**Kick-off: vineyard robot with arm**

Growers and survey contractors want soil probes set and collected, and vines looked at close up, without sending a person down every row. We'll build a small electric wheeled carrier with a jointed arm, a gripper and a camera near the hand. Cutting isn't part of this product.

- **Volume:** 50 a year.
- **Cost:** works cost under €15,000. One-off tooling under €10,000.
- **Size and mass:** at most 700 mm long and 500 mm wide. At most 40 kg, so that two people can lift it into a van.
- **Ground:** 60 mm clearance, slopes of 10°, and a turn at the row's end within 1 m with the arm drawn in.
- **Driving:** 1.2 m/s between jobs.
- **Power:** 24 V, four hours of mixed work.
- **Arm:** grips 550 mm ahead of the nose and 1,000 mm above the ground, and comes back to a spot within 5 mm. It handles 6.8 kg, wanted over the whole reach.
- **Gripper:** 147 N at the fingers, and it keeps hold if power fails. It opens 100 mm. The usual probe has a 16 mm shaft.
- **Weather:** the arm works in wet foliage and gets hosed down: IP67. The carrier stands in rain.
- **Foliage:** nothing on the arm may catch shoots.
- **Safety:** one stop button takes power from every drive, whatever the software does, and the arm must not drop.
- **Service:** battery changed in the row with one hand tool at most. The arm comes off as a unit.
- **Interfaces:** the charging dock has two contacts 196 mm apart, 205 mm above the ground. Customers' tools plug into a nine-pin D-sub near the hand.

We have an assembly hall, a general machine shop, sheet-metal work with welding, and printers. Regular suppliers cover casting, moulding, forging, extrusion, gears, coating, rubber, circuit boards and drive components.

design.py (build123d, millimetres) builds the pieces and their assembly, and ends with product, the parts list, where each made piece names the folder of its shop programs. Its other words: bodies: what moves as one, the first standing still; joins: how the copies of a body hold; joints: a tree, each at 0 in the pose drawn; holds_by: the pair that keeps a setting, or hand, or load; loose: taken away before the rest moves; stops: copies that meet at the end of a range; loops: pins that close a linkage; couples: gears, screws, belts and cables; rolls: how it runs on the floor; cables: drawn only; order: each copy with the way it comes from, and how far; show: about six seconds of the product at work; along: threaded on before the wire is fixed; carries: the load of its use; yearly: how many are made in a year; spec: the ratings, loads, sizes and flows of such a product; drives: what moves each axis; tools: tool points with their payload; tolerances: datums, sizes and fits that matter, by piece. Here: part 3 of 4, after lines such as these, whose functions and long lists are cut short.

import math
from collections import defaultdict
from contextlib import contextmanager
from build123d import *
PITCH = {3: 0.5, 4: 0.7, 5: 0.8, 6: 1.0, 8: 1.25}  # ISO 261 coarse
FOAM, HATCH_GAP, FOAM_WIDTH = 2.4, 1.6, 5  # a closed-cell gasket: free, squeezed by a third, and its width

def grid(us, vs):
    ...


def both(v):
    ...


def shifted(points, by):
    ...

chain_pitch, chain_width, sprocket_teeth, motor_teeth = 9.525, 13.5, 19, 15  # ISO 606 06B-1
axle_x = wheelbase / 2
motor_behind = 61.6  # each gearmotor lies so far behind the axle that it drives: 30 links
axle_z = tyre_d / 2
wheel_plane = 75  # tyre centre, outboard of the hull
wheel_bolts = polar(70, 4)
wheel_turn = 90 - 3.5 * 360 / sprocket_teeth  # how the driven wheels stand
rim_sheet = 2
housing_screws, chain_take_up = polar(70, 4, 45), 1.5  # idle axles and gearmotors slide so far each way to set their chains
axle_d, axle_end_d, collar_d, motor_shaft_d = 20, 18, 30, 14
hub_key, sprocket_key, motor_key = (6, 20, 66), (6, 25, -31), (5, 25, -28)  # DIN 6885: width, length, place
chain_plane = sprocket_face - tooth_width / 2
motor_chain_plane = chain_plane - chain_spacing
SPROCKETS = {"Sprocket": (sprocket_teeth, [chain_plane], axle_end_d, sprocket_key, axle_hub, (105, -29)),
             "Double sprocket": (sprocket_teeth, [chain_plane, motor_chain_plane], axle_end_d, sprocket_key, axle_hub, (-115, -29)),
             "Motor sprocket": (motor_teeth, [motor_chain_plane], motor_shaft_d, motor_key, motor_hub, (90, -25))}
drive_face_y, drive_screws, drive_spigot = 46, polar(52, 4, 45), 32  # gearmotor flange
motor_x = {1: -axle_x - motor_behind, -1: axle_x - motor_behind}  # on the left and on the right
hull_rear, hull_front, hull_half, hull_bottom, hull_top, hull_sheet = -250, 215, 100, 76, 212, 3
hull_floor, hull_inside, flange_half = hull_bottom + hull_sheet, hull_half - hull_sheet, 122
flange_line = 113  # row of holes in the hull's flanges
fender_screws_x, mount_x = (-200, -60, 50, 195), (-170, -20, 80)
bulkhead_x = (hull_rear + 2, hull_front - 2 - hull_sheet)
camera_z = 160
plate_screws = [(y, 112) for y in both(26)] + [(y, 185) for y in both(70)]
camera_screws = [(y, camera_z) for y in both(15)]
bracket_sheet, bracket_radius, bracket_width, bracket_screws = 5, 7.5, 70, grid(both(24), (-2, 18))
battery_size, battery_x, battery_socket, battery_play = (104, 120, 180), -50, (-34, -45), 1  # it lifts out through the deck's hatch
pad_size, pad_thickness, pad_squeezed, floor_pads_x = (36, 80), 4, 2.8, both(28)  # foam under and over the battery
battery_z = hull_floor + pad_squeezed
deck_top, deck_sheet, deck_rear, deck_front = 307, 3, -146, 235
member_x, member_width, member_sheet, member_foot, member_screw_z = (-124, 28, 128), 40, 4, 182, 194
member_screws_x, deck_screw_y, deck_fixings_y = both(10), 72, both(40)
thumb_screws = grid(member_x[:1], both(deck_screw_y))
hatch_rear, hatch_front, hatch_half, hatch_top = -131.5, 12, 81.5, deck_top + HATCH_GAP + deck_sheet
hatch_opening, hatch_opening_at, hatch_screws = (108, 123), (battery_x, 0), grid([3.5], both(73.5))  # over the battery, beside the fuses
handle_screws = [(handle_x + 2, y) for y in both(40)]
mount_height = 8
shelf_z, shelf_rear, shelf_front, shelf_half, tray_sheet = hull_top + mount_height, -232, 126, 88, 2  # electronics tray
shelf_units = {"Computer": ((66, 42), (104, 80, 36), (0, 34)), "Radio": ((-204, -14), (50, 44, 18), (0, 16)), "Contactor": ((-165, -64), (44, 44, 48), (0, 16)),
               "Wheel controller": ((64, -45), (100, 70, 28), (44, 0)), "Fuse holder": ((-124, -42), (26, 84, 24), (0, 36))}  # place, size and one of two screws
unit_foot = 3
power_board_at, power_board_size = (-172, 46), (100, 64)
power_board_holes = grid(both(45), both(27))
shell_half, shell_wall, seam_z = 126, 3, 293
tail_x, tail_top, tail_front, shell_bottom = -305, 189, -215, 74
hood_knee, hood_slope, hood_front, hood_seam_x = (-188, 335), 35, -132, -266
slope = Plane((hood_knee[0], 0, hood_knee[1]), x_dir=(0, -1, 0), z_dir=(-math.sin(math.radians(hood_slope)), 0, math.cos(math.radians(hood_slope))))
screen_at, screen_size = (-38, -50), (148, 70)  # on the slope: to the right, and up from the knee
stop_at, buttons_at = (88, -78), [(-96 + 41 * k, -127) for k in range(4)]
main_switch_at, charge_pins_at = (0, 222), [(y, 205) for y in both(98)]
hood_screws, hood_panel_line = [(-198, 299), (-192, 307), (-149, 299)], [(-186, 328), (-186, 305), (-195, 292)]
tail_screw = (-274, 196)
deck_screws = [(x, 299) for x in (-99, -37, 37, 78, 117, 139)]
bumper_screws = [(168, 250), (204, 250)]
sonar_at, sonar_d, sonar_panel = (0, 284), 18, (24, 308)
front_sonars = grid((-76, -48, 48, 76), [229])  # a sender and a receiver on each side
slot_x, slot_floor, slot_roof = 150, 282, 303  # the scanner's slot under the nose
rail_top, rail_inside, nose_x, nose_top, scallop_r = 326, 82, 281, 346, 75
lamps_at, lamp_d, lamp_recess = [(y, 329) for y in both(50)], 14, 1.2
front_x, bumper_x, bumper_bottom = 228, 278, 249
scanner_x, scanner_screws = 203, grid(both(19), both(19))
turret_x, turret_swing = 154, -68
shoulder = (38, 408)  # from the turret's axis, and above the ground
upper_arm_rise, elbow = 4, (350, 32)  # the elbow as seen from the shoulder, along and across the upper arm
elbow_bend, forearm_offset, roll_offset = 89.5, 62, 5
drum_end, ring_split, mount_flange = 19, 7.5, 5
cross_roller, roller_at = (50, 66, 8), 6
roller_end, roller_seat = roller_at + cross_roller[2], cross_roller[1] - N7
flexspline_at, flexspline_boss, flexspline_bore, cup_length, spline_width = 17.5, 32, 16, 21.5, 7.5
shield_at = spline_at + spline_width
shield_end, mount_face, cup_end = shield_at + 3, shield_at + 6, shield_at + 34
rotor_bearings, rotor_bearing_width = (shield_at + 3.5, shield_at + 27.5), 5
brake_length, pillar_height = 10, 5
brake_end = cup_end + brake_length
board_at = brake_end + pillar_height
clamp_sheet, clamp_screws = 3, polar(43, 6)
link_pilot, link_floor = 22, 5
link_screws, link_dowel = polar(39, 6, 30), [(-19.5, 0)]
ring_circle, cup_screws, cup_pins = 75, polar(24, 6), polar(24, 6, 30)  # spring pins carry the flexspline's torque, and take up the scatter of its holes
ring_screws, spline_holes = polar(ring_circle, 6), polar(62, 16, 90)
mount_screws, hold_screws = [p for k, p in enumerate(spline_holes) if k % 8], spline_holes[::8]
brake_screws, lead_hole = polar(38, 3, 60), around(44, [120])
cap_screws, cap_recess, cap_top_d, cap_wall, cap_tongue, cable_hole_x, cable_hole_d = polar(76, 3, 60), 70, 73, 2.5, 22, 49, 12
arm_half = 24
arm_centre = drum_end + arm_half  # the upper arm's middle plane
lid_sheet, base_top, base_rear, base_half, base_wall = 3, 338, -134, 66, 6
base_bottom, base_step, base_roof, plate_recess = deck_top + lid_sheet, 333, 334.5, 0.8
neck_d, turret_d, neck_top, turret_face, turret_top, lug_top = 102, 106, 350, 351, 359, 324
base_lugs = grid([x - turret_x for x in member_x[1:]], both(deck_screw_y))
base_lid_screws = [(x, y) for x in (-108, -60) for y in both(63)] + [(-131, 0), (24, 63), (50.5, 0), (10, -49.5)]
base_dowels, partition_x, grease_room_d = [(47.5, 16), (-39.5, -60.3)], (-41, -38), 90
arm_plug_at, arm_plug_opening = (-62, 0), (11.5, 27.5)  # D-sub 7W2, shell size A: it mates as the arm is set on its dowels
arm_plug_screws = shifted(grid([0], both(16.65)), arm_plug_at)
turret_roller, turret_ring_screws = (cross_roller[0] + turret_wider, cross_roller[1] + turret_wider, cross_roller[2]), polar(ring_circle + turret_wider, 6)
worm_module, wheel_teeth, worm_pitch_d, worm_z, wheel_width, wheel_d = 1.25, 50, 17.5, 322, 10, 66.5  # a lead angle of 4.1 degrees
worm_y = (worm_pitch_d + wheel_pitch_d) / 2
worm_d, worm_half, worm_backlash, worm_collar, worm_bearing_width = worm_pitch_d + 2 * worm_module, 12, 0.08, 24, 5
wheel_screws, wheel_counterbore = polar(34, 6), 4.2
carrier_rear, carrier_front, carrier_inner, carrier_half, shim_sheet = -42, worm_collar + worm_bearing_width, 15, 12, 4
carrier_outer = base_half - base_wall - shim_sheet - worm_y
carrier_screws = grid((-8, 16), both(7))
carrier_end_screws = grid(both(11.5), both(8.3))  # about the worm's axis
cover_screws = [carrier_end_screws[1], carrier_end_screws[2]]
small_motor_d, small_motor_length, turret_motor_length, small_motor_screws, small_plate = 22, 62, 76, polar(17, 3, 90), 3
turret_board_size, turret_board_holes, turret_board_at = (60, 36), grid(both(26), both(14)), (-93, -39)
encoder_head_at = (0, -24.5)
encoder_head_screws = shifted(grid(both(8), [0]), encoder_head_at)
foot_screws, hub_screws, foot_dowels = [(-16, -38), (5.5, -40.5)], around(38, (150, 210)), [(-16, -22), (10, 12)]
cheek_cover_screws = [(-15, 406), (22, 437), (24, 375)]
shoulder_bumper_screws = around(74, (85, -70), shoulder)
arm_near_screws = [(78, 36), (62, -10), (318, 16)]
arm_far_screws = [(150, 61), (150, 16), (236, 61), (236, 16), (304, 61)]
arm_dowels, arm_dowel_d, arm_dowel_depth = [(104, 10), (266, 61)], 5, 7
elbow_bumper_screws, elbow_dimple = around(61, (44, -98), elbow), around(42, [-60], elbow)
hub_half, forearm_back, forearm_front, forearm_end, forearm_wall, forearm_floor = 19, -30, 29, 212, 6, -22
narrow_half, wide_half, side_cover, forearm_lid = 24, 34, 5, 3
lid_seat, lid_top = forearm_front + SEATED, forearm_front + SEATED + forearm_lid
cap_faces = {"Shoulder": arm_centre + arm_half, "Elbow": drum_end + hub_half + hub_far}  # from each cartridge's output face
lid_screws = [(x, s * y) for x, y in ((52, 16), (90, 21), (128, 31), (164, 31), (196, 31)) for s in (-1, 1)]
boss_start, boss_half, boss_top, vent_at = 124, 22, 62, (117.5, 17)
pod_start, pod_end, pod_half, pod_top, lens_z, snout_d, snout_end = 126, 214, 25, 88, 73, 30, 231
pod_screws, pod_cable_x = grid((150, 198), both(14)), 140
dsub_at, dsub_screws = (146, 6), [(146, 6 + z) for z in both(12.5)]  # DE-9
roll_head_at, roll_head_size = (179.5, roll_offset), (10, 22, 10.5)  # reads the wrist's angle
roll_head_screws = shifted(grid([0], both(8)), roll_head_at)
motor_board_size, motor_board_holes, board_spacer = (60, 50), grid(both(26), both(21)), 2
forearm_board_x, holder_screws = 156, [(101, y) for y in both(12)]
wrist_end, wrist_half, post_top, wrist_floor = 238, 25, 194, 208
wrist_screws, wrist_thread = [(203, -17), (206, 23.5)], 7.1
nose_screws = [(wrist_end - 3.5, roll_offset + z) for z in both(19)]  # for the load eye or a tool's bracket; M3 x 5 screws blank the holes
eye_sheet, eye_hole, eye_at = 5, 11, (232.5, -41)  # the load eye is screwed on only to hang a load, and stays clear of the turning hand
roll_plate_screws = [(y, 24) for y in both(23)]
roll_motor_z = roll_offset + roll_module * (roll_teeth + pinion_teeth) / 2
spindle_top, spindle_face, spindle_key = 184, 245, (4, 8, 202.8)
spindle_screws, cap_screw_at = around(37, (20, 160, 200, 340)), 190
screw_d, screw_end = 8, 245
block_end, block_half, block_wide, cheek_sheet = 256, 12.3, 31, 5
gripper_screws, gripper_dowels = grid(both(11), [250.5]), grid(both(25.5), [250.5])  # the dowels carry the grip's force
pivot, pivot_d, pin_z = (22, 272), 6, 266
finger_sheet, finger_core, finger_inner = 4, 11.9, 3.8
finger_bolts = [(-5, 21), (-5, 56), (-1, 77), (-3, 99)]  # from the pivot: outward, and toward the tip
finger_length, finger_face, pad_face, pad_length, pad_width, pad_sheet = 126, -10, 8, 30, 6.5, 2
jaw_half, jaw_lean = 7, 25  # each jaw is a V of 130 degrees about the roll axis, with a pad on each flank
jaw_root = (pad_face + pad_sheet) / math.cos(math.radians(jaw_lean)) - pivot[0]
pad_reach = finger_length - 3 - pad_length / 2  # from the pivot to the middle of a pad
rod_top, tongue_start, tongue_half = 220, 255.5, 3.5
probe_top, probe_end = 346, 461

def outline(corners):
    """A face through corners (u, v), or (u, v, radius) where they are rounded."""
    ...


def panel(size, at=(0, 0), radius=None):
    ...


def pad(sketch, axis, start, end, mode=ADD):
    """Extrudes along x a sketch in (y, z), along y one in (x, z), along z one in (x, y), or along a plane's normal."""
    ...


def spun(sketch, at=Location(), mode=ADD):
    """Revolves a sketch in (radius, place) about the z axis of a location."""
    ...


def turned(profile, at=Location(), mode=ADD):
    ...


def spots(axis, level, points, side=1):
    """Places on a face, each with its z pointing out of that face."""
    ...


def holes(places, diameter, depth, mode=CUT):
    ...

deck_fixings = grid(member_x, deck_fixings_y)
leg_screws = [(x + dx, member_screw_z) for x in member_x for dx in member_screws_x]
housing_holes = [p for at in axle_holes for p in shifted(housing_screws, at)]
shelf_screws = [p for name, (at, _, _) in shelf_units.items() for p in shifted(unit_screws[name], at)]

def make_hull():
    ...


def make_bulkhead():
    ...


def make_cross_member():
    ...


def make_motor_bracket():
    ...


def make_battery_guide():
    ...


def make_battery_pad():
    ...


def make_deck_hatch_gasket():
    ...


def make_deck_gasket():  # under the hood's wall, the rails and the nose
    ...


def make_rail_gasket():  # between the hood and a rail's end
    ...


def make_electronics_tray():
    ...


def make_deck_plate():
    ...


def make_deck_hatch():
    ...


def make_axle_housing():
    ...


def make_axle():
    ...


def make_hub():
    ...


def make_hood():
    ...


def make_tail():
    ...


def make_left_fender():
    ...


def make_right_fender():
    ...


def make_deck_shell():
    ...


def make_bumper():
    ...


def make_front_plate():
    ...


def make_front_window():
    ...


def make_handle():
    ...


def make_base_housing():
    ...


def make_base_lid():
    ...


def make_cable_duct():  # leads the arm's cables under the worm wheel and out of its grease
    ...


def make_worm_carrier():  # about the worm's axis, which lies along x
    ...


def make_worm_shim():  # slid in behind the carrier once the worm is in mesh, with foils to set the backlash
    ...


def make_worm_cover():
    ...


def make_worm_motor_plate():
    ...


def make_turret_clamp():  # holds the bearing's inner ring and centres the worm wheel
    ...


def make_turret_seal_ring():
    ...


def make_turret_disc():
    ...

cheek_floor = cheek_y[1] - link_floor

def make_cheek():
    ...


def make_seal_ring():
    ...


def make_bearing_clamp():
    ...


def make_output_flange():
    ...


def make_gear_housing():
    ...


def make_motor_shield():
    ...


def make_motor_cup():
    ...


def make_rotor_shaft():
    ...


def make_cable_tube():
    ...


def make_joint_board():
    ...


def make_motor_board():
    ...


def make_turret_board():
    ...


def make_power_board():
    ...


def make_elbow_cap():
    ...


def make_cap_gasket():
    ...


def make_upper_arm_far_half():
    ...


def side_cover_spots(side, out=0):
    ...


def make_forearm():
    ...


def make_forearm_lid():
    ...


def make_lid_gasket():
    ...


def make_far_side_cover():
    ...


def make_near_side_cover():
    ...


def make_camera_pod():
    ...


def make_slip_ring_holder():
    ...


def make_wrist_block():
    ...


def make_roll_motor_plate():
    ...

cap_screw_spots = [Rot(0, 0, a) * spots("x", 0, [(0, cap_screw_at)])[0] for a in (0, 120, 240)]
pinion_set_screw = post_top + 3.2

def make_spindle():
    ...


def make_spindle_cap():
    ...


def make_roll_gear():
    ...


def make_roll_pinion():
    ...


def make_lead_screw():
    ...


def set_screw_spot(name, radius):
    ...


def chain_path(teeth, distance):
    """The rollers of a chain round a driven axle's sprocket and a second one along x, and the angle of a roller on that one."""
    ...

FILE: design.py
def make_screen():
    with BuildPart() as part:
        pad(panel(screen_size, radius=3), "z", 0, 2)
        pad(panel([s - 9 for s in screen_size], radius=3), "z", -12, 0)
    return part.part


def make_stop_button():
    with BuildPart() as part:
        spun(outline([(0, -42), (10.5, -42), (10.5, -14), (11, -14), (11, 0), (14, 0), (14, 6), (10, 9), (10, 18), (20, 19), (20, 24, 3), (0, 25)]))
    return part.part


def make_main_switch():
    with BuildPart() as part:
        turned([(0, -32), (21, -32), (21, -12), (22, -12), (22, 0), (38, 0), (38, 3, 1), (0, 3)])
        pad(panel((6, 30), radius=2), "z", 3, 7)
    return part.part


def make_dsub():
    """DE-9 with its sealing cap."""
    with BuildPart() as part:
        pad(panel((12.5, 31), radius=1.5), "z", 0, 1)
        pad(panel((10.5, 18.5), radius=3), "z", -10, 12)
        holes(spots("z", 1, grid([0], both(12.5))), 3.2, 1)
    return part.part


def make_probe():
    with BuildPart() as part:
        turned([(0, probe_top), (8, probe_top, 1), (8, 355), (18, 355, 1), (18, 361), (2 * pad_face + 0.4, 361), (2 * pad_face + 0.4, probe_end - 8), (6, probe_end), (0, probe_end)])
    return part.part


# ================================================================ what is made, and what is bought

AL, SHEET, STAINLESS = "aluminium 6061-T6", "aluminium 5052-H32", "stainless steel 303"
GREY, CREAM, BLUE, SILVER, BLACK = "#c2c6cb paint", "#dddcd2 paint", "#4a8ce2 paint", "#bfc2c4 paint", "#141416 paint"
pieces = {}


def made(material, finish, *names, **more):
    for name in names:
        pieces[name] = {"folder": name.lower().replace(" ", "_"), "material": material, "finish": finish, **more}


def bought(name, sold_as, grams=None, finish=None, material=None, **more):
    pieces[name] = {"bought": sold_as, **{k: v for k, v in dict(grams=grams, finish=finish, material=material).items() if v}, **more}


def threads(places, size, depth, pitch=None, male=False):
    return [{"male": male, "d": size, "pitch": pitch or PITCH[size], "from": tuple(p.position), "to": tuple((p * Pos(0, 0, -depth)).position)} for p in places]


made(SHEET, BLACK, "Hull", "Bulkhead", "Battery guide")
made(SHEET, "aluminium", "Cross member", "Motor bracket", "Electronics tray", "Base lid", "Worm cover", "Worm motor plate", "Roll motor plate", "Worm shim", "Load eye")
made("aluminium 7075-T6", "aluminium", "Bearing clamp")
made(SHEET, GREY, "Deck plate", "Deck hatch")
made("foam", "black foam", "Battery pad", "Deck hatch gasket", "Deck gasket", "Rail gasket")
made("rubber EPDM", "black rubber", "Cap gasket", "Lid gasket")
made(AL, "#17181a anodised aluminium", "Axle housing", "Hub", "Gripper block", "Gripper cheek")
made("aluminium 7075-T6", "#17181a anodised aluminium", "Finger plate")  # hard anodised: the cross pin bears on its slot
made("alloy steel 42CrMo4", "zinc steel", "Axle")
made("PA12", GREY, "Hood", "Tail", "Left fender", "Right fender", "Deck shell", "Bumper", "Front plate")
made("PA12", BLUE, "Handle", "Shoulder bumper", "Shoulder cap", "Elbow bumper", "Elbow cap", "Camera pod")
made("PA12", CREAM, "Cheek cover", "Near side cover", "Far side cover")
made("PA12", "black plastic", "Slip ring holder", "Finger core", "Cable duct")
made("acrylic", "#20261c plastic", "Front window")
made(AL, SILVER, "Base housing", "Turret disc", "Cheek", "Forearm", "Forearm lid", "Wrist block")
made(AL, CREAM, "Upper arm near half", "Upper arm far half", "Elbow plug")
made(AL, "#46474b anodised aluminium", "Seal ring", "Turret seal ring", "Gear housing", "Output flange")
made(AL, "aluminium", "Worm carrier", "Turret clamp", "Motor shield", "Motor cup", "Spindle cap")
made("alloy steel 42CrMo4", "steel", "Roll gear", "Roll pinion")
made(STAINLESS, "stainless steel", "Rotor shaft", "Spindle")
made("stainless steel 304", "stainless steel", "Cable tube")
made(STAINLESS, "stainless steel", "Lead screw", threads=threads([Pos(0, 0, screw_end)], screw_d, screw_end - 213, male=True))
made("phosphor bronze", "bronze", "Pull rod", threads=threads([Pos(0, 0, 248)], screw_d, 248 - rod_top))
made("rubber NBR", "black rubber", "Finger pad")
made("FR4", "green", "Joint board", "Motor board", "Turret board", "Power board")

bought("Tyre", "pneumatic tyre 4.10/3.50-4 with tube", 1050, "#1b1b1c rubber", "rubber")
bought("Rim", "pressed split rim half, 4 inch, four bolts on 70", 250, BLACK, "mild steel S235")
bought("Hub washer", "DIN 6340 washer M12, zinc plated", 32, "#b9b190 zinc steel", "mild steel S235")
bought("Cap nut", "DIN1587 M12", finish="blackened steel")
bought("Circlip", "DIN 471 circlip 20 x 1.2", 1.3, "blackened steel", "spring steel")
for name, kind, grams in (("Sprocket", "sprocket", 330), ("Double sprocket", "sprocket for two single chains", 360), ("Motor sprocket", "sprocket", 160)):
    teeth, _, bore, _, (hub_d, _, _), _ = SPROCKETS[name]
    bought(name, f"{kind} 06B, {teeth} teeth, bore {bore} with keyway", grams, "steel", "steel C45", threads=threads(set_screw_spot(name, hub_d / 2), 5, (hub_d - bore) / 2))
bought("Chain", "roller chain 06B-1, 78 links", 300, "blackened steel", "steel C45")
bought("Motor chain", "roller chain 06B-1, 30 links", 115, "blackened steel", "steel C45")
for name, key in (("Hub key", hub_key), ("Sprocket key", sprocket_key), ("Spindle key", spindle_key)):
    bought(name, f"DIN 6885 key {key[0]} x {key[0]} x {key[1]}", None, "steel", "steel C45")
WHEEL_MOTOR = "brushless motor 24 V 200 W with 20:1 planetary gearhead, encoder and spring-applied brake 0.25 N m"
bought("Wheel motor", WHEEL_MOTOR, 1500, BLACK, threads=threads(spots("z", 0, drive_screws), 5, 9))
bought("Wheel motor shaft", WHEEL_MOTOR, 65, "steel")
for name, watts, ratio, bears, grams in (("Turret", 30, 62, 2.6, 175), ("Roll", 20, 231, 3.8, 135), ("Grip", 20, 89, 2.6, 135)):
    sold_as = f"DC motor 22 mm, 24 V {watts} W, with encoder and {ratio}:1 planetary gearhead for {bears} N m"
    bought(f"{name} motor", sold_as, grams, BLACK, threads=threads(spots("z", 0, small_motor_screws), 3, 6))
    bought(f"{name} motor shaft", sold_as, 4, "steel")
bought("Worm", "hardened and ground worm shaft of a matched set, centres 40, module 1.25, 50:1, right hand", 85, "steel", "case-hardening steel 16MnCr5")
bought("Worm wheel", "throated bronze worm wheel of a matched set, centres 40, module 1.25, 50 teeth", 215, "bronze", "phosphor bronze")
for name, ratio in (("Shoulder", 160), ("Elbow", 120)):
    for part_name, grams in (("flexspline", 45), ("circular spline", 105), ("wave generator", 70)):
        bought(f"{name} {part_name}", f"strain wave reducer set, size 20, high torque, {ratio}:1, solid wave generator bored 17", grams, "steel", "alloy steel 42CrMo4")
bought("Spring pin", "ISO 8748 coiled spring pin 4 x 10, heavy duty", 0.7, "blackened steel", "spring steel")
JOINT_MOTOR, JOINT_BRAKE = "frameless brushless motor 50 x 17, 24 V 100 W, 0.65 N m, with three linear Hall sensors", "spring-applied brake 50 mm, 24 V 4 W, 1 N m"
bought("Stator", JOINT_MOTOR, 135, "copper")
bought("Rotor", JOINT_MOTOR, 40, "steel")
bought("Brake", JOINT_BRAKE, 90, "blackened steel")
bought("Brake hub", JOINT_BRAKE, 12, "steel")
bought("Output magnet ring", "two-track nonius encoder magnet ring 30 x 12 x 2, 32 and 31 pole pairs, on a steel back", 7, "dark grey plastic")
bought("Turret magnet ring", "absolute encoder magnet ring 54 x 44 x 2", 9, "dark grey plastic")
bought("Encoder head", "sealed absolute magnetic encoder read head 3.3 V", 3, "black plastic", threads=threads(spots("z", 0, grid([0], both(8)), -1), 3, 3.5))
bought("Wrist magnet ring", "absolute encoder magnet ring 33 x 24 x 2.5", 5, "dark grey plastic")
bought("Wrist encoder head", "absolute magnetic encoder read head 3.3 V, radial", 4, "black plastic", threads=threads(spots("z", 0, grid([0], both(8)), -1), 3, 6))
bought("Slip ring", "capsule slip ring 12.5 mm, 6 ways 2 A", 8, "black plastic")
bought("Slip ring rotor", "capsule slip ring 12.5 mm, 6 ways 2 A", 2, "black plastic")
for name in ("plug", "socket"):
    bought(f"Arm {name}", f"sealed blind-mate D-sub 7W2 {name}, two contacts of 30 A and five for signals", 14, "black plastic",
           threads=threads(spots("z", 0, shifted(arm_plug_screws, [-v for v in arm_plug_at]), -1), 3, 4.5))
for name, sold_as in (("Axle", "BEARING 6004"), ("Rotor", "BEARING 6803")):
    bought(f"{name} bearing inner", sold_as)
    bought(f"{name} bearing outer", sold_as)
for name, sold_as, grams in (("Joint", "crossed roller bearing 50 x 66 x 8", 40), ("Turret", "crossed roller bearing 60 x 76 x 8", 45), ("Worm", "angular-contact ball bearing 71801, 12 x 21 x 5", 3),
                             ("Wrist", "sealed ball bearing 61806, 30 x 42 x 7", 13), ("Thrust", "thrust ball bearing 8 x 16 x 5", 2)):
    bought(f"{name} bearing inner", sold_as, grams, "steel", "bearing steel 100Cr6")
    bought(f"{name} bearing outer", sold_as, grams, "steel", "bearing steel 100Cr6")
SEALS = {"Axle seal": (collar_d, 42, 7), "Joint seal": (55, 63, 4), "Turret seal": (65, 73, 4), "Grease seal": (17, 23, 3), "Wrist seal": (32, 42, 4)}
for name, size in SEALS.items():
    bought(name, "radial shaft seal {} x {} x {} NBR".format(*size), None, "black rubber", "rubber NBR")
for name, size in (("Housing", "72x2"), ("Plug", "48x2"), ("Rod", "11.5x2")):
    bought(f"{name} O-ring", f"ORING {size}")
bought("Thrust washer", "bronze thrust washer 16 x 8 x 0.8", 1, "bronze", "phosphor bronze")
bought("Stop washer", "ISO7089 M6", finish="stainless steel")
bought("Cable bush", "rubber cable bush for a 12 mm hole, EPDM", 0.5, "black rubber", "rubber EPDM")
bought("Long cable bush", "rubber cable bush for a 12 mm hole, 11 long, EPDM", 1, "black rubber", "rubber EPDM")
bought("Turret bush", "flanged nylon bush 10 x 12 x 20", 1, "black plastic", "PA6")
bought("Board spacer", "self-adhesive nylon spacer 6 x 3.2 x 2", 0.1, "black plastic", "PA6")
bought("Rubber mount", "rubber mount 12 x 8 with two M4 studs", 5, "black rubber", "rubber NR", threads=threads([Pos(0, 0, 0), Pos(0, 0, mount_height + 9)], 4, 9, male=True))
bought("Battery", "lithium-ion battery 25.9 V 20 Ah with protection board, thermistor and handle", 3500, "#26364a plastic")
for name, sold_as, grams in (("Computer", "sealed embedded computer 12 V 15 W with CAN, video input and inertial sensor", 340), ("Radio", "radio modem 2.4 GHz 5 V 2 W with internal aerial", 60),
                             ("Wheel controller", "two-channel brushless motor controller 24 V 2 x 25 A with CAN, enable input and brake outputs", 260),
                             ("Contactor", "DC contactor 48 V 80 A, 24 V coil 3 W", 190), ("Fuse holder", "four-way fuse holder 32 V with a minus bar and plug-in fuses of 60 A, 20 A, 10 A and 5 A", 110)):
    bought(name, sold_as, grams, "black plastic")
bought("Scanner", "2D laser scanner 5 V 1 W", 60, "black plastic", threads=threads(spots("z", 0, scanner_screws), 3, 6))
bought("Front camera", "USB camera module 5 V 1 W", 25, "black plastic", threads=threads(spots("z", 0, grid(both(15), [0]), -1), 3, 6))
bought("Arm camera", "bullet camera 640 x 480, 60 degrees, 4 x zoom, 12 V 1 W", 30, "black plastic")
bought("Camera window", "glass disc 24 x 2", 2, "clear", "glass")
bought("Screen", "touch display 6 inch 5 V 2 W", 140, "#e4e8ea plastic")
bought("Stop button", "emergency stop button 22 mm, latching, 24 V 3 A", 55, "#d8202c plastic", threads=threads([Pos()], 22, 14, 1, True))
bought("Stop collar", "yellow collar 60 mm for a 22 mm stop button", 3, "#e6dc6a plastic")
bought("Main switch", "battery switch 22 mm, 32 V 75 A", 60, "dark grey plastic", threads=threads([Pos()], 22, 12, 1, True))
bought("Push button", "lit push button 16 mm, 24 V", 14, "black plastic", threads=threads([Pos()], 16, 14, 1, True))
bought("Panel nut M22", "panel nut M22 x 1", 4, "black plastic", threads=threads([Pos(0, 0, 4)], 22, 4, 1))
bought("Panel nut M16", "panel nut M16 x 1", 1.5, "steel", threads=threads([Pos(0, 0, 3)], 16, 3, 1))
bought("Charging pin", "charging contact pin 10 A with M6 stud", 8, "chrome", threads=threads([Pos()], 6, 14, male=True))
bought("Sonar", "sealed ultrasonic sensor 18 mm, 5 V", 12, "black plastic")
bought("Lamp", "sealed LED lamp 14 mm, 12 V 1 W", 8, "dark grey plastic")
bought("Payload port", "sealed D-sub DE-9 socket with cap", 12, "black plastic")
bought("Thumb screw", "knurled thumb screw M6 x 16, stainless", 12, "stainless steel", threads=threads([Pos()], 6, 16, male=True))
bought("Board pillar", "hexagon pillar M3 x 5, stud 14 long", 2, "brass", threads=threads([Pos()], 3, 14, male=True) + threads([Pos(0, 0, pillar_height)], 3, 4.2))
bought("Shoulder screw", "ISO 7379 shoulder screw 6 x 35, M5, hardened stainless 17-4PH H900", 11, "stainless steel", threads=threads([Pos(0, 0, -35)], 5, 9.5, male=True))
bought("Pivot spacer", "spacer 10 x 6.2 x 4.4, acetal", 0.3, "black plastic", "acetal (POM)")
bought("Pin washer", "ISO 7093 washer M5, stainless", 1.5, "stainless steel")
bought("Stud washer", "ISO 7093 washer M6, stainless", 2.8, "stainless steel")
bought("Breather", "membrane breather vent M6, IP67", 1.5, "black plastic", threads=threads([Pos()], 6, 4, male=True))
bought("Probe", "soil moisture probe", 25, "#1f8a52 plastic", prop=True)
# Black socket screws are class 12.9 and bright ones A2-70; those without a lock nut get threadlocker.
STANDARD = {"Cap screw": "ISO4762", "Button screw": "ISO7380", "Flat screw": "ISO10642", "Set screw": "ISO4026", "Tapping screw": "TAPPING", "Lock nut": "ISO10511",
            "Nut": "ISO4032", "Clinch nut": "CLINCH", "Standoff": "STANDOFF", "Dowel": "ISO2338", "Black screw": "ISO4762", "Black button screw": "ISO7380"}

# ================================================================ where each copy goes, in the order of assembly

places, bodies, joins, order = defaultdict(list), defaultdict(list, frame=[]), [], [[]]
UP, DOWN = (0, 0, 1), (0, 0, -1)


def world(place, point=(0, 0, 0)):
    return [round(v, 3) for v in (place * Pos(*point)).position]


def heading(place, way=UP):
    return [round(v, 6) for v in (place * Pos(*way)).position - place.position]


def copy_of(piece, place, body):
    kind, _, size = piece.rpartition(" ")
    if kind in STANDARD and piece not in pieces:
        bought(piece, f"{STANDARD[kind]} {size}", finish="blackened steel" if kind.startswith("Black") else "stainless steel")
    places[piece].append(place)
    bodies[body].append(f"{piece}-{len(places[piece])}")
    return bodies[body][-1]


def step(names, way, travel, **more):
    order[-1].append({"put": names, **({"from": way, "travel": travel} if way else {}), **more})


def put(piece, at, /, body, way=UP, travel=60, join=None, to=None, **more):
    """Puts copies of a piece at their places; each comes from a way in its own frame."""
    at = at if isinstance(at, list) else [at]
    names = [copy_of(piece, place, body) for place in at]
    together = defaultdict(list)
    for name, place in zip(names, at):
        together[way and tuple(heading(place, way))].append(name)
        if join:
            joins.append([name, to, join])
    for direction, some in together.items():
        step(some, direction, travel, **more)
    return names[0]


def fasten(piece, frame, at, body, travel=40, **more):
    return put(piece, [frame * p for p in at], body, UP, travel, **more)


def put_unit(parts, way=UP, travel=60):
    """The parts (piece, place, body) of one bought unit go in together."""
    names = [copy_of(*part) for part in parts]
    step(names, heading(parts[0][1], way), travel)
    return names


def put_bearing(name, at, inner_body, outer_body, way, housing=None, shaft=None, travel=60):
    inner, outer = put_unit([(f"{name} bearing inner", at, inner_body), (f"{name} bearing outer", at, outer_body)], way, travel)
    joins.extend([ring_name, seat, "press"] for ring_name, seat in ((outer, housing), (inner, shaft)) if seat)
    return inner, outer


@contextmanager
def group(name, way, travel, **more):
    """What is built aside first, and then comes in as one."""
    order.append([])
    yield
    steps = order.pop()
    order[-1].append({"group": name, "steps": steps})
    step([f"@{name}"], way, travel, **more)


def lift(z):
    return Pos(0, 0, z)


HERE, FLIP, ALONG_X, ALONG_Y = Location(), Rot(180, 0, 0), Plane.YZ.location, Rot(-90, 0, 0)
F = "frame"

# ---------------------------------------------------------------- hull

hull = put("Hull", HERE, F, None)
bulkheads = [put("Bulkhead", Pos(x, 0, 0), F, UP, 150, "weld", hull) for x in bulkhead_x]  # TIG, inside and out
guides = [Pos(battery_x, 0, 0) * Rot(0, 0, 90 * k) * Pos(0, battery_size[1 - k % 2] / 2 + battery_play, 0) for k in range(4)]
put("Battery guide", guides, F, UP, 150, "weld", hull)
for side in (-1, 1):
    fasten("Clinch nut M6", HERE, spots("y", side * hull_inside, housing_holes, -side), F, join="press", to=hull)
fasten("Clinch nut M4", HERE, spots("x", bulkhead_x[0] + hull_sheet, plate_screws), F, join="press", to=bulkheads[0])
fasten("Clinch nut M4", HERE, spots("x", bulkhead_x[1], plate_screws, -1), F, join="press", to=bulkheads[1])
put("Front camera", Plane((bulkhead_x[1], 0, camera_z), x_dir=(0, 1, 0), z_dir=(-1, 0, 0)).location, F)
fasten("Button screw M3x8", HERE, spots("x", bulkhead_x[1] + hull_sheet, camera_screws), F)

# ---------------------------------------------------------------- running gear: the left side, and the same turned about for the right

SIDES = {"left": (HERE, "rear", "front"), "right": (Rot(0, 0, 180), "front", "rear")}
wheels = {}  # body: its axle's frame, and the same turned as the wheel stands
for side, (frame, driven, idle) in SIDES.items():
    for end, x, turn in ((idle, axle_x, wheel_turn - 11.5 * 360 / sprocket_teeth), (driven, -axle_x, wheel_turn)):
        at = frame * Pos(x, hull_half, axle_z) * ALONG_Y
        wheels[f"{side} {end} wheel"] = at, at * Rot(0, 0, turn)
sprockets, wheel_motors, motor_axes, chains = {}, {}, {}, {}


def put_sprocket(name, turning, body, way):
    sprockets[body] = put(name, turning, body, way, 32)
    fasten("Set screw M5x8", turning, set_screw_spot(name, SPROCKETS[name][2] / 2 + 8), body, 20)


def put_axle(body):
    at, turning = wheels[body]
    with group(f"{body} axle", heading(at), 80):
        housing = put("Axle housing", at, F, None)
        race, _ = put_bearing("Axle", at * lift(30), body, F, UP, housing)
        put("Axle seal", at * lift(43), F, join="press", to=housing)
        axle = put("Axle", turning, body, UP, 100)  # a tube through the empty inboard seat backs the inner ring
        joins.append([race, axle, "press"])
        put_bearing("Axle", at * lift(-6), body, F, DOWN, housing, axle)  # pressed by both rings at once, with collar and housing on a stepped nest
        put("Circlip", turning * lift(-7.25), body, None, in_place="opened")
        for name, key, shaft in (("Sprocket key", sprocket_key, axle_end_d), ("Hub key", hub_key, axle_d)):
            put(name, turning * Pos(shaft / 2 - 0.6 * key[0], 0, key[2]), body, (1, 0, 0), join="press", to=axle)
    fasten("Cap screw M6x16", at, spots("z", 8, housing_screws), F, 70)


for side, (frame, driven, idle) in SIDES.items():
    for end, name in ((idle, "Sprocket"), (driven, "Double sprocket")):
        put_axle(f"{side} {end} wheel")
        put_sprocket(name, wheels[f"{side} {end} wheel"][1], f"{side} {end} wheel", DOWN)
for (side, (frame, driven, _)), sign in zip(SIDES.items(), (1, -1)):
    body, bracket_at, axle_at = f"{side} motor shaft", frame * Pos(sign * motor_x[sign], 0, 0), wheels[f"{side} {driven} wheel"][0]
    at = motor_axes[body] = axle_at * Pos(-sign * motor_behind, 0, 0)
    turning = at * Rot(0, 0, 90 + sign * (90 - chain_path(motor_teeth, motor_behind)[1]))
    face = lift(drive_face_y - hull_half)
    with group(f"{side} gearmotor", UP, 160):
        bracket = put("Motor bracket", bracket_at, F, None)
        fasten("Clinch nut M6", bracket_at, spots("z", hull_floor + bracket_sheet, bracket_screws), F, join="press", to=bracket)
        wheel_motors[f"{side} {driven} wheel"] = put_unit([("Wheel motor", at * face, F), ("Wheel motor shaft", turning * face, body)], DOWN)
        fasten("Button screw M5x12", at * face, spots("z", bracket_sheet, drive_screws), F)
        put_sprocket("Motor sprocket", turning, body, UP)
    fasten("Button screw M6x12", bracket_at, spots("z", hull_bottom, bracket_screws, -1), F)
    chains[body] = put("Motor chain", axle_at * lift(motor_chain_plane) * Rot(0, 90 + 90 * sign, 0), F, None, in_place="threaded")
    chains[side] = put("Chain", axle_at * lift(chain_plane), F, None, in_place="threaded")

# ---------------------------------------------------------------- electronics and deck

put("Battery pad", [Pos(battery_x + x, 0, hull_floor) for x in floor_pads_x], F, UP, 150, "glue", hull)
put("Rubber mount", spots("z", hull_top, grid(mount_x, both(flange_line))), F)
fasten("Lock nut M4", HERE, spots("z", hull_top - hull_sheet, grid(mount_x, both(flange_line)), -1), F, 20)
with group("electronics", UP, 60):
    shelf = put("Electronics tray", lift(shelf_z), F, None)
    power_spots = shifted(power_board_holes, power_board_at)
    put("Standoff M3x8", spots("z", shelf_z, power_spots), F, DOWN, join="press", to=shelf)
    fasten("Clinch nut M4", HERE, spots("z", shelf_z, shelf_screws, -1), F, join="press", to=shelf)
    put("Power board", Pos(*power_board_at, shelf_z + 8), F)
    fasten("Button screw M3x6", HERE, spots("z", shelf_z + 9.6, power_spots), F)
    for name, (at, _, _) in shelf_units.items():
        put(name, Pos(*at, shelf_z + tray_sheet), F)
    fasten("Button screw M4x8", HERE, spots("z", shelf_z + tray_sheet + unit_foot, shelf_screws), F, 70)
fasten("Lock nut M4", HERE, spots("z", shelf_z + tray_sheet, grid(mount_x, both(flange_line))), F)

for k, x in enumerate(member_x, 1):
    with group(f"cross member {k}", UP, 140):
        member = put("Cross member", Pos(x, 0, 0), F, None)
        fasten("Clinch nut M6", HERE, spots("z", deck_top - deck_sheet - member_sheet, grid([x], both(deck_screw_y)), -1), F, join="press", to=member)
        fasten("Clinch nut M3", HERE, spots("z", deck_top - deck_sheet - member_sheet, grid([x], deck_fixings_y), -1), F, join="press", to=member)
        for side in (-1, 1):
            fasten("Clinch nut M5", Pos(x, 0, 0), spots("y", side * (hull_inside - member_sheet), grid(member_screws_x, [member_screw_z]), -side), F, join="press", to=member)
for side in (-1, 1):
    fasten("Black button screw M5x10", HERE, spots("y", side * hull_half, leg_screws, side), F)

# ---------------------------------------------------------------- shell

for name, side in (("Left fender", 1), ("Right fender", -1)):
    with group(name.lower(), UP, 140):
        fender = put(name, HERE, F, None)
        put("Sonar", spots("y", side * shell_half, [sonar_at], side), F, join="glue", to=fender)
    fasten("Tapping screw 2.9x9.5", HERE, spots("z", hull_top - hull_sheet, grid(fender_screws_x, [side * flange_line]), -1), F)
with group("front plate", (1, 0, 0), 60):
    plate = put("Front plate", HERE, F, None)
    put("Front window", Pos(front_x - 3, 0, camera_z) * ALONG_X, F, join="glue", to=plate)
    put("Sonar", spots("x", front_x, front_sonars), F, join="glue", to=plate)
fasten("Button screw M4x20", HERE, spots("x", front_x, plate_screws), F)
with group("bumper", UP, 80):
    put("Bumper", HERE, F, None)
    put("Scanner", Pos(scanner_x, 0, slot_floor - shell_wall), F, DOWN)
    fasten("Button screw M3x8", HERE, spots("z", slot_floor, shifted(scanner_screws, (scanner_x, 0))), F)
for side in (-1, 1):
    fasten("Tapping screw 2.9x9.5", HERE, spots("y", side * shell_half, bumper_screws, side), F, 90)
with group("deck", UP, 60):
    deck = put("Deck plate", HERE, F, None)
    fasten("Clinch nut M4", HERE, spots("z", deck_top - deck_sheet, hatch_screws, -1), F, join="press", to=deck)
    put("Dowel 5x12", spots("z", deck_top - deck_sheet, shifted(base_dowels, (turret_x, 0))), F, join="press", to=deck)
    put("Arm socket", Pos(turret_x, 0, deck_top - deck_sheet) * Pos(*arm_plug_at) * FLIP, F)
    fasten("Flat screw M3x8", Pos(turret_x, 0, 0), spots("z", deck_top, arm_plug_screws), F)
    put("Deck gasket", lift(deck_top), F, join="glue", to=deck)
fasten("Flat screw M3x10", HERE, spots("z", deck_top, deck_fixings), F)
put("Tail", HERE, F, (-1, 0, 0), 80)
fasten("Button screw M4x10", HERE, spots("x", bulkhead_x[0] - 4, plate_screws, -1), F, 80)
with group("hood", UP, 160):
    hood = put("Hood", HERE, F, None)
    rail_ends = [Pos(hood_front, 0, 0) * ALONG_X, Pos(hood_front + FOAM, 0, 0) * Rot(0, 0, 180) * ALONG_X]
    for at, way in zip(rail_ends, (UP, DOWN)):
        put("Rail gasket", at, F, way, join="glue", to=hood)
    put("Screen", slope.location * Pos(*screen_at, -3.5), F, join="glue", to=hood)
    stop = slope.location * Pos(*stop_at)
    put("Stop collar", stop, F)
    put("Stop button", stop * lift(1), F)
    put("Panel nut M22", stop * lift(-shell_wall) * FLIP, F, travel=45)
    buttons = [slope.location * Pos(*p) for p in buttons_at]
    put("Push button", buttons, F)
    put("Panel nut M16", [p * lift(-shell_wall) * FLIP for p in buttons], F, travel=30)
    put("Main switch", spots("x", tail_x, [main_switch_at], -1), F)
    fasten("Panel nut M22", HERE, spots("x", tail_x + shell_wall, [main_switch_at]), F, 35)
    put("Charging pin", spots("x", tail_x, charge_pins_at, -1), F)
    fasten("Stud washer", HERE, spots("x", tail_x + shell_wall, charge_pins_at), F)
    fasten("Nut M6", HERE, spots("x", tail_x + shell_wall + 1.6, charge_pins_at), F)
with group("deck shell", UP, 80):
    shell = put("Deck shell", HERE, F, None)
    put("Lamp", spots("x", nose_x - lamp_recess, lamps_at), F, join="glue", to=shell)
for side in (-1, 1):
    fasten("Tapping screw 2.9x9.5", HERE, spots("y", side * shell_half, hood_screws + [tail_screw] + deck_screws, side), F, 90)

tyres = {}
for body, (at, turning) in wheels.items():
    with group(f"{body} with its tyre", heading(at), 100):  # a wheel comes off with its hub, so the rim's halves stay bolted
        tyres[body] = put("Tyre", turning * lift(wheel_plane), body, None)
        put("Rim", [turning * lift(wheel_plane), turning * lift(wheel_plane) * FLIP], body)
        put("Hub", turning, body, DOWN, 70)
        fasten("Cap screw M8x16", turning, spots("z", wheel_plane + rim_sheet, wheel_bolts), body, 60)
    put("Hub washer", turning * lift(80), body)
    put("Cap nut", turning * lift(85), body)

# ---------------------------------------------------------------- arm
# The caps and the forearm's lid have gaskets. The arm's other flat joints and through threads, the axle housings and the scanner get liquid sealant, which has no piece
# The carrier is splash-proof only: gaskets keep the deck's rain out, and the hull's floor drains.

BASE = Pos(turret_x, 0, 0)
TURRET = BASE * Rot(0, 0, turret_swing)
SHOULDER = TURRET * Pos(shoulder[0], 0, shoulder[1])
UPPER = SHOULDER * Rot(0, -upper_arm_rise, 0)
ELBOW = UPPER * Pos(elbow[0], 0, elbow[1])
FORE = ELBOW * Rot(0, elbow_bend, 0) * Pos(0, forearm_offset, 0)
HAND = FORE * lift(roll_offset) * Rot(0, 90, 0) * Rot(0, 0, 180)
PINION = HAND * Pos(roll_motor_z - roll_offset, 0, 0)
WORM = BASE * Pos(0, worm_y, worm_z)
WORM_AXIS = WORM * Rot(0, 90, 0)
FINGERS = {"front finger": HAND, "rear finger": HAND * Rot(0, 0, 180)}
CARTRIDGES = {"Shoulder": (SHOULDER * Pos(0, -arm_centre, 0) * ALONG_Y, UPPER * Pos(0, -arm_centre, 0) * ALONG_Y, "turret", "upper arm"),
              "Elbow": (ELBOW * Pos(0, arm_half, 0) * ALONG_Y, FORE * Pos(0, arm_half - forearm_offset, 0) * ALONG_Y, "upper arm", "forearm")}
joint_motors = {}


def put_output_bearing(name, ring_piece, screws, at, inner_body, outer_body, housing):
    """The crossed-roller bearing under its seal ring, as all three large joints have it."""
    inner, _ = put_bearing(name, at * lift(roller_at), inner_body, outer_body, DOWN, housing)
    clamp = put(ring_piece, at, outer_body, DOWN)
    fasten("Flat screw M3x12", at, spots("z", 1, screws, -1), outer_body)
    put(f"{name} seal", at * lift(1), outer_body, DOWN, join="press", to=clamp)
    return inner


def put_cartridge(name, link_piece):
    out, at, inner_link, link = CARTRIDGES[name]
    rotor = f"{name.lower()} rotor"
    with group(f"{name.lower()} cartridge", heading(at, DOWN), 100):
        housing = put("Gear housing", at, link, None)
        race = put_output_bearing("Joint", "Seal ring", ring_screws, at, inner_link, link, housing)
        flange = put("Output flange", out, inner_link, DOWN)
        joins.append([race, flange, "press"])
        put("Dowel 4x10", out * Pos(*link_dowel[0], -5), inner_link, DOWN, join="press", to=flange)
        put("Cable bush", out * lift(-3) * FLIP, inner_link, join="press", to=flange)
        put("Bearing clamp", out, inner_link)
        fasten("Flat screw M3x8", out, spots("z", roller_end + clamp_sheet, clamp_screws), inner_link)
        put(f"{name} flexspline", out, inner_link)
        fasten("Spring pin", out, spots("z", flexspline_at - 6, cup_pins), inner_link, join="press", to=flange)  # driven through both; the chamfer stays above the boss
        fasten("Black screw M4x10", out, spots("z", flexspline_at + 3, cup_screws), inner_link)
        put(f"{name} circular spline", at, link)
        tube = put("Cable tube", out, inner_link, UP, 100, "glue", flange)
        with group(f"{name.lower()} motor", heading(at), 80):
            shield = put("Motor shield", at, link, None)
            front, _ = put_bearing("Rotor", at * lift(rotor_bearings[0]), rotor, link, UP, shield)
            shaft = put("Rotor shaft", at, rotor)  # a tube through the seal's empty seat backs the inner ring
            put("Grease seal", at * lift(shield_at), link, DOWN, join="press", to=shield)  # a thin sleeve takes its lip over the flat
            magnets = put("Rotor", at, rotor, join="glue", to=shaft)
            put(f"{name} wave generator", at, rotor, DOWN, join="glue", to=shaft)
            with group(f"{name.lower()} stator", heading(at), 60):
                cup = put("Motor cup", at, link, None)
                rear, _ = put_bearing("Rotor", at * lift(rotor_bearings[1]), rotor, link, DOWN, cup)
                joint_motors[name] = [put("Stator", at, link, DOWN, join="glue", to=cup), magnets]
            joins.extend([[front, shaft, "press"], [rear, shaft, "press"]])
            _, hub = put_unit([("Brake", at, link), ("Brake hub", at, rotor)])
            joins.append([hub, shaft, "glue"])
            fasten("Board pillar", at, spots("z", brake_end, brake_screws), link)
        fasten("Cap screw M3x20", at, spots("z", mount_face, hold_screws), link, 70)
        put("Output magnet ring", out, inner_link, join="glue", to=tube)
        put("Housing O-ring", at * lift(24.3), link, None, in_place="opened")
    fasten("Black screw M3x25", at, spots("z", mount_face + mount_flange, mount_screws), link, 70)
    put("Joint board", at * lift(board_at), link)
    fasten("Button screw M3x5", at, spots("z", board_at + 1.6, brake_screws), link)
    put("Long cable bush", at * Pos(cable_hole_x, 0, cap_faces[name]), link, join="press", to=link_piece)
    put("Cap gasket", at * lift(cap_faces[name]), link)
    put(f"{name} cap", at, link)
    fasten("Cap screw M3x10", at, spots("z", cap_faces[name] + 5, cap_screws), link, 60)


def put_small_motor(name, at, turning, body, shaft_body):
    return put_unit([(f"{name} motor", at, body), (f"{name} motor shaft", turning, shaft_body)], DOWN)

def put_arm_base():
    housing = put("Base housing", BASE, F, None)
    race = put_output_bearing("Turret", "Turret seal ring", turret_ring_screws, BASE * lift(turret_face) * FLIP, "turret", F, housing)
    with group("turret", UP, 60):
        plate = put("Turret disc", TURRET, "turret", None)
        put("Dowel 4x10", [TURRET * p for p in spots("z", turret_top - 5, foot_dowels)], "turret", join="press", to=plate)
        put("Turret bush", TURRET * lift(turret_top - 1.1), "turret")
        put("Cheek", TURRET, "turret")
        fasten("Flat screw M5x16", TURRET, spots("z", turret_face, foot_screws, -1), "turret")
        fasten("Cap screw M4x16", TURRET, spots("z", turret_face - 2, hub_screws, -1), "turret")
    joins.append([race, plate, "press"])
    put("Turret clamp", TURRET, "turret", DOWN)
    wheel = put("Worm wheel", TURRET * lift(worm_z), "turret", DOWN)
    fasten("Black screw M4x25", TURRET, spots("z", worm_z - wheel_width / 2 + wheel_counterbore, wheel_screws, -1), "turret")
    put("Turret magnet ring", TURRET * lift(worm_z - wheel_width / 2 - 2), "turret", DOWN, join="glue", to=wheel)
    with group("worm drive", None, None, path=[[0, shim_sheet - 0.4, 0], [0, 0, -50]]):
        carrier = put("Worm carrier", WORM, F, None)
        rear, _ = put_bearing("Worm", WORM_AXIS * lift(-carrier_front), "worm", F, UP, carrier, travel=70)
        worm = put("Worm", WORM_AXIS, "worm", UP, 80)
        joins.append([rear, worm, "press"])
        put_bearing("Worm", WORM_AXIS * lift(worm_collar), "worm", F, UP, carrier, worm)
        put("Worm cover", WORM * Pos(carrier_front, 0, 0) * ALONG_X, F)
        fasten("Button screw M3x8", WORM, spots("x", carrier_front + small_plate, cover_screws), F)
        with group("turret motor", (-1, 0, 0), 40):
            put("Worm motor plate", WORM * Pos(carrier_rear - small_plate, 0, 0) * ALONG_X, F, None)
            face = WORM_AXIS * lift(carrier_rear - small_plate)
            put_small_motor("Turret", face, face, F, "worm")
            fasten("Flat screw M3x8", face, spots("z", small_plate, small_motor_screws), F)
        fasten("Cap screw M3x8", WORM, spots("x", carrier_rear - small_plate, carrier_end_screws, -1), F, 90)
    put("Worm shim", WORM * Pos(0, carrier_outer, 0) * ALONG_Y, F, (0, 1, 0), 40)
    fasten("Button screw M4x16", BASE, spots("y", base_half, shifted(carrier_screws, (0, worm_z))), F)
    with group("base lid", DOWN, 50):
        lid = put("Base lid", BASE, F, None)
        board_spots = shifted(turret_board_holes, turret_board_at)
        put("Standoff M3x8", [BASE * p for p in spots("z", deck_top, board_spots)], F, DOWN, join="press", to=lid)
        put("Turret board", BASE * Pos(*turret_board_at, deck_top + 8), F)
        fasten("Button screw M3x6", BASE, spots("z", deck_top + 9.6, board_spots), F)
        put("Encoder head", BASE * Pos(*encoder_head_at, base_bottom) * Rot(0, 0, 90), F)
        fasten("Flat screw M3x6", BASE, spots("z", deck_top, encoder_head_screws, -1), F)
        put("Arm plug", BASE * Pos(*arm_plug_at, base_bottom), F)
        fasten("Flat screw M3x8", BASE, spots("z", deck_top, arm_plug_screws, -1), F)
        put("Cable duct", BASE, F, join="glue", to=lid)
    fasten("Flat screw M3x8", BASE, spots("z", deck_top, base_lid_screws, -1), F)


def put_wrist():
    block = put("Wrist block", FORE, "forearm", None)
    race, _ = put_bearing("Wrist", HAND * lift(wrist_end - 14), "hand", "forearm", UP, block)
    put("Wrist seal", HAND * lift(wrist_end - 1) * FLIP, "forearm", DOWN, join="press", to=block)
    spindle = put("Spindle", HAND, "hand", UP, 80)  # a tube through the empty rear seat backs the inner ring
    joins.append([race, spindle, "press"])
    put_bearing("Wrist", HAND * lift(wrist_floor), "hand", "forearm", DOWN, block, spindle)  # pressed by both rings at once, with spindle and block on a stepped nest
    put("Spindle key", HAND * Pos(13 - 0.6 * spindle_key[0], 0, spindle_key[2]), "hand", (1, 0, 0), 30, "press", spindle)
    put("Roll gear", HAND, "hand", DOWN)
    put_unit([("Thrust bearing inner", HAND * lift(199), "grip screw"), ("Thrust bearing outer", HAND * lift(199), "hand")], DOWN)
    with group("grip drive", heading(HAND, DOWN), 90):
        cap = put("Spindle cap", HAND, "hand", None)
        face = HAND * lift(spindle_top - small_plate)
        put("Wrist magnet ring", face * lift(-2.5), "hand", DOWN, join="glue", to=cap)
        motor, _ = put_small_motor("Grip", face, face, "hand", "grip screw")
        fasten("Flat screw M3x8", face, spots("z", small_plate, small_motor_screws), "hand")
        put("Thrust washer", HAND * lift(spindle_top), "hand")  # keeps the opening thrust off the gearhead
        put("Lead screw", HAND, "grip screw")
        fasten("Set screw M3x4", HAND, spots("x", 6.5, [(0, cap_screw_at)]), "grip screw")
    fasten("Flat screw M3x8", HAND, [p * lift(16.56) for p in cap_screw_spots], "hand")
    tail = face * lift(-small_motor_length)
    stator, rotor = put_unit([("Slip ring", tail, "forearm"), ("Slip ring rotor", tail, "hand")], DOWN)
    joins.append([rotor, motor, "glue"])
    put("Slip ring holder", FORE, "forearm", (-1, 0, 0), join="glue", to=stator)
    with group("roll drive", heading(HAND, DOWN), 120):
        plate = FORE * Pos(post_top - small_plate, 0, 0) * ALONG_X
        put("Roll motor plate", plate, "forearm", None)
        face = plate * Pos(0, roll_motor_z, 0)
        _, shaft = put_small_motor("Roll", face, PINION * lift(post_top - small_plate) * Rot(0, 0, 180), "forearm", "roll pinion")
        fasten("Flat screw M3x8", face, spots("z", small_plate, small_motor_screws), "forearm")
        put("Roll pinion", PINION, "roll pinion", join="glue", to=shaft)  # retaining compound, beside its set screw
        fasten("Set screw M3x4", PINION, spots("x", -6.5, [(0, pinion_set_screw)], -1), "roll pinion")
    fasten("Cap screw M3x8", FORE, spots("x", post_top - small_plate, roll_plate_screws, -1), "forearm")


def put_gripper():
    put("Rod O-ring", HAND * lift(245.8), "hand")
    block = put("Gripper block", HAND, "hand")
    fasten("Cap screw M4x12", HAND, spots("z", block_end - 4.5, spindle_screws), "hand")
    put("Pull rod", HAND, "pull rod")
    for body, frame in FINGERS.items():
        at = frame * Pos(pivot[0], 0, pivot[1]) * Rot(90, 0, 0)
        low = finger_inner - finger_core
        with group(body, heading(frame, (1, 0, 0)), 60):
            core = put("Finger core", at * lift(low), body, None)
            put("Finger plate", at * lift(finger_inner), body)
            put("Finger plate", at * lift(low - finger_sheet), body, DOWN)
            fasten("Button screw M3x25", at, spots("z", low - finger_sheet, finger_bolts, -1), body)
            fasten("Lock nut M3", at, spots("z", finger_inner + finger_sheet, finger_bolts), body)
            for side in (-1, 1):
                flank = Pos(jaw_root, pad_reach, 0) * Rot(0, -90 - side * jaw_lean, 0)
                put("Finger pad", at * flank * Pos(side * (pad_width / 2 + 1.1), 0, 0), body, join="glue", to=core)
        put("Pivot spacer", at * lift(finger_inner + finger_sheet + 0.05), "hand")
    outside = block_half + cheek_sheet
    for frame in FINGERS.values():
        put("Gripper cheek", frame * Rot(90, 0, 0) * lift(block_half), "hand")
        fasten("Button screw M3x10", frame, spots("y", -outside, gripper_screws, -1), "hand")
    pivots = [(x, pivot[1]) for x in both(pivot[0])]
    fasten("Shoulder screw", HAND, spots("y", outside, pivots), "hand", 60)
    fasten("Lock nut M5", HAND, spots("y", outside - 35, pivots, -1), "hand")
    fasten("Shoulder screw", HAND, spots("y", -outside - 0.2, [(0, pin_z)], -1), "pull rod", 60)
    fasten("Pin washer", HAND, spots("y", 34.8 - outside, [(0, pin_z)]), "pull rod")
    fasten("Lock nut M5", HAND, spots("y", 36 - outside, [(0, pin_z)]), "pull rod")
    for frame in FINGERS.values():  # once the pivots have lined the cheeks up, the dowels' holes are reamed through cheek and block together
        fasten("Dowel 4x10", frame, spots("y", 5 - block_half, gripper_dowels, -1), "hand", join="press", to=block)


def put_forearm():
    forearm = put("Forearm", FORE, "forearm", None)
    board_spots = shifted(motor_board_holes, (forearm_board_x, 0))
    with group("forearm board", heading(FORE), 70):
        board = put("Motor board", FORE * Pos(forearm_board_x, 0, forearm_floor + board_spacer), "forearm", None)
        put("Board spacer", [FORE * p for p in spots("z", forearm_floor, board_spots)], "forearm", DOWN, join="glue", to=board)
    fasten("Button screw M3x8", FORE, spots("z", forearm_floor + board_spacer + 1.6, board_spots), "forearm", 70)
    put("Wrist encoder head", FORE * Pos(roll_head_at[0], wide_half - forearm_wall, roll_head_at[1]) * Rot(90, 0, 0), "forearm", (0, 1, 0))
    fasten("Flat screw M3x10", FORE, spots("y", wide_half, roll_head_screws), "forearm")
    with group("wrist", heading(FORE), 80):
        put_wrist()
    fasten("Cap screw M3x8", FORE, spots("z", forearm_floor + 4, holder_screws), "forearm", 70)
    for side in (-1, 1):
        fasten("Flat screw M4x12", FORE, spots("y", side * wide_half, wrist_screws, side), "forearm")
    put("Payload port", FORE * Pos(dsub_at[0], wide_half, dsub_at[1]) * ALONG_Y, "forearm")
    fasten("Cap screw M3x6", FORE, spots("y", wide_half + 1, dsub_screws), "forearm")
    put("Lid gasket", FORE * lift(forearm_front), "forearm")
    with group("camera", heading(FORE), 60):
        pod = put("Camera pod", FORE, "forearm", None)
        lens = FORE * spots("x", snout_end - 4, [(0, lens_z)])[0]
        put("Arm camera", lens * lift(-1), "forearm", join="glue", to=pod)
        put("Camera window", lens, "forearm", join="glue", to=pod)
        lid = put("Forearm lid", FORE, "forearm", DOWN)
        put("Cable bush", FORE * Pos(pod_cable_x, 0, boss_top - 3) * FLIP, "forearm", join="press", to=lid)
        fasten("Tapping screw 2.9x9.5", FORE, spots("z", boss_top - 3, pod_screws, -1), "forearm")
    fasten("Button screw M3x8", FORE, spots("z", lid_top, lid_screws), "forearm", 70)
    fasten("Breather", FORE, spots("z", lid_top, [vent_at]), "forearm")
    for name, side in (("Near side cover", -1), ("Far side cover", 1)):
        put(name, FORE, "forearm", (0, side, 0))
        fasten("Black screw M3x8", FORE, side_cover_spots(side, side_cover - 2.6), "forearm")
    put_cartridge("Elbow", forearm)
    put_gripper()


def put_upper_arm():
    far = put("Upper arm far half", UPPER, "upper arm", None)
    put("Dowel 5x12", [UPPER * p for p in spots("y", 6, arm_dowels, -1)], "upper arm", join="press", to=far)
    with group("forearm", heading(UPPER, (0, 1, 0)), 60):
        put_forearm()
    fasten("Black screw M5x12", ELBOW, spots("y", arm_half - link_floor, link_screws, -1), "upper arm")
    put("Upper arm near half", UPPER, "upper arm", (0, -1, 0))
    fasten("Black screw M4x30", UPPER, spots("y", 4.5 - arm_half, arm_near_screws, -1), "upper arm")
    fasten("Black screw M4x30", UPPER, spots("y", arm_half - 4.5, arm_far_screws), "upper arm")
    plug_at = UPPER * spots("y", 0, [elbow], -1)[0]
    with group("elbow plug", heading(plug_at), 40):
        put("Elbow plug", plug_at, "upper arm", None)
        put("Plug O-ring", plug_at * lift(21.3), "upper arm", None, in_place="opened")
    put("Elbow bumper", UPPER, "upper arm", (0, -1, 0), 80)
    fasten("Cap screw M4x35", UPPER, spots("y", -arm_half - 2, elbow_bumper_screws, -1), "upper arm", 50)
    put_cartridge("Shoulder", far)


with group("arm", UP, 150):
    put_arm_base()
    with group("upper arm", heading(TURRET, (0, 1, 0)), 140):
        put_upper_arm()
    fasten("Black screw M5x12", SHOULDER, spots("y", cheek_floor, link_screws, -1), "turret")
    put("Cheek cover", TURRET, "turret", (0, -1, 0))
    fasten("Black screw M3x10", TURRET, spots("y", -62, cheek_cover_screws, -1), "turret")
    put("Shoulder bumper", TURRET, "turret", (0, -1, 0))
    fasten("Cap screw M3x10", TURRET, spots("y", -62, shoulder_bumper_screws, -1), "turret")
covered_lug = max(base_lugs, key=lambda lug: lug[0] - lug[1])  # it lies under the shoulder: the turret is run aside to drive its screw
fasten("Cap screw M6x30", BASE, spots("z", lug_top, [lug for lug in base_lugs if lug != covered_lug]), F, 35)
step([copy_of("Cap screw M6x30", BASE * Pos(*covered_lug, lug_top), F)], None, None, path=[[0, 0, 32.5], [-60, -80, 0]])
put("Probe", HAND, "probe", UP, 80)
put("Load eye", FORE, "forearm", (0, -1, 0))
fasten("Button screw M3x10", FORE, spots("y", -wrist_half - eye_sheet, nose_screws, -1), "forearm")

# ---------------------------------------------------------------- battery: last in and first out

put("Battery", Pos(battery_x, 0, battery_z), F, UP, 240)
with group("deck hatch", UP, 60):
    hatch = put("Deck hatch", HERE, F, None)
    put("Deck hatch gasket", Pos(*hatch_opening_at, hatch_top - deck_sheet - FOAM), F, DOWN, join="glue", to=hatch)
    put("Battery pad", Pos(battery_x, 0, hatch_top - deck_sheet - pad_thickness), F, DOWN, join="glue", to=hatch)
    put("Stop washer", spots("z", deck_top, thumb_screws + hatch_screws), F, DOWN, join="glue", to=hatch)
    put("Handle", HERE, F)
    fasten("Tapping screw 2.9x13", HERE, spots("z", hatch_top - deck_sheet, handle_screws, -1), F)
fasten("Thumb screw", HERE, spots("z", hatch_top, thumb_screws), F)
fasten("Button screw M4x10", HERE, spots("z", hatch_top, hatch_screws), F)


def copies(piece, shape):
    return [place * shape for place in places[piece]]


if __name__ == "__main__":
    assembly = Compound(children=[
        *copies("Hull", make_hull()),  # Hull
        *copies("Bulkhead", make_bulkhead()),  # Bulkhead
        *copies("Battery guide", make_battery_guide()),  # Battery guide
        *copies("Axle housing", make_axle_housing()),  # Axle housing
        *copies("Axle", make_axle()),  # Axle
        *copies("Motor bracket", make_motor_bracket()),  # Motor bracket
        *copies("Battery pad", make_battery_pad()),  # Battery pad
        *copies("Electronics tray", make_electronics_tray()),  # Electronics tray
        *copies("Power board", make_power_board()),  # Power board
        *copies("Cross member", make_cross_member()),  # Cross member
        *copies("Left fender", make_left_fender()),  # Left fender
        *copies("Right fender", make_right_fender()),  # Right fender
        *copies("Front plate", make_front_plate()),  # Front plate
        *copies("Front window", make_front_window()),  # Front window
        *copies("Bumper", make_bumper()),  # Bumper
        *copies("Deck plate", make_deck_plate()),  # Deck plate
        *copies("Deck gasket", make_deck_gasket()),  # Deck gasket
        *copies("Rail gasket", make_rail_gasket()),  # Rail gasket
        *copies("Deck hatch", make_deck_hatch()),  # Deck hatch
        *copies("Deck hatch gasket", make_deck_hatch_gasket()),  # Deck hatch gasket
        *copies("Handle", make_handle()),  # Handle
        *copies("Tail", make_tail()),  # Tail
        *copies("Hood", make_hood()),  # Hood
        *copies("Deck shell", make_deck_shell()),  # Deck shell
        *copies("Hub", make_hub()),  # Hub
        *copies("Base housing", make_base_housing()),  # Base housing
        *copies("Worm carrier", make_worm_carrier()),  # Worm carrier
        *copies("Worm shim", make_worm_shim()),  # Worm shim
        *copies("Worm cover", make_worm_cover()),  # Worm cover
        *copies("Worm motor plate", make_worm_motor_plate()),  # Worm motor plate
        *copies("Seal ring", make_seal_ring()),  # Seal ring
        *copies("Turret seal ring", make_turret_seal_ring()),  # Turret seal ring
        *copies("Turret disc", make_turret_disc()),  # Turret disc
        *copies("Cheek", make_cheek()),  # Cheek
        *copies("Turret clamp", make_turret_clamp()),  # Turret clamp
        *copies("Base lid", make_base_lid()),  # Base lid
        *copies("Cable duct", make_cable_duct()),  # Cable duct
        *copies("Turret board", make_turret_board()),  # Turret board
        *copies("Motor board", make_motor_board()),  # Motor board
        *copies("Upper arm far half", make_upper_arm_far_half()),  # Upper arm far half
        *copies("Forearm", make_forearm()),  # Forearm
        *copies("Wrist block", make_wrist_block()),  # Wrist block
        *copies("Spindle", make_spindle()),  # Spindle
        *copies("Roll gear", make_roll_gear()),  # Roll gear
        *copies("Spindle cap", make_spindle_cap()),  # Spindle cap
        *copies("Lead screw", make_lead_screw()),  # Lead screw
        *copies("Slip ring holder", make_slip_ring_holder()),  # Slip ring holder
        *copies("Roll motor plate", make_roll_motor_plate()),  # Roll motor plate
        *copies("Roll pinion", make_roll_pinion()),  # Roll pinion
        *copies("Lid gasket", make_lid_gasket()),  # Lid gasket
        *copies("Camera pod", make_camera_pod()),  # Camera pod
        *copies("Forearm lid", make_forearm_lid()),  # Forearm lid
        *copies("Near side cover", make_near_side_cover()),  # Near side cover
        *copies("Far side cover", make_far_side_cover()),  # Far side cover
        *copies("Gear housing", make_gear_housing()),  # Gear housing
        *copies("Output flange", make_output_flange()),  # Output flange
        *copies("Bearing clamp", make_bearing_clamp()),  # Bearing clamp
        *copies("Cable tube", make_cable_tube()),  # Cable tube
        *copies("Motor shield", make_motor_shield()),  # Motor shield
        *copies("Rotor shaft", make_rotor_shaft()),  # Rotor shaft
        *copies("Motor cup", make_motor_cup()),  # Motor cup
        *copies("Joint board", make_joint_board()),  # Joint board
        *copies("Cap gasket", make_cap_gasket()),  # Cap gasket
        *copies("Elbow cap", make_elbow_cap()),  # Elbow cap
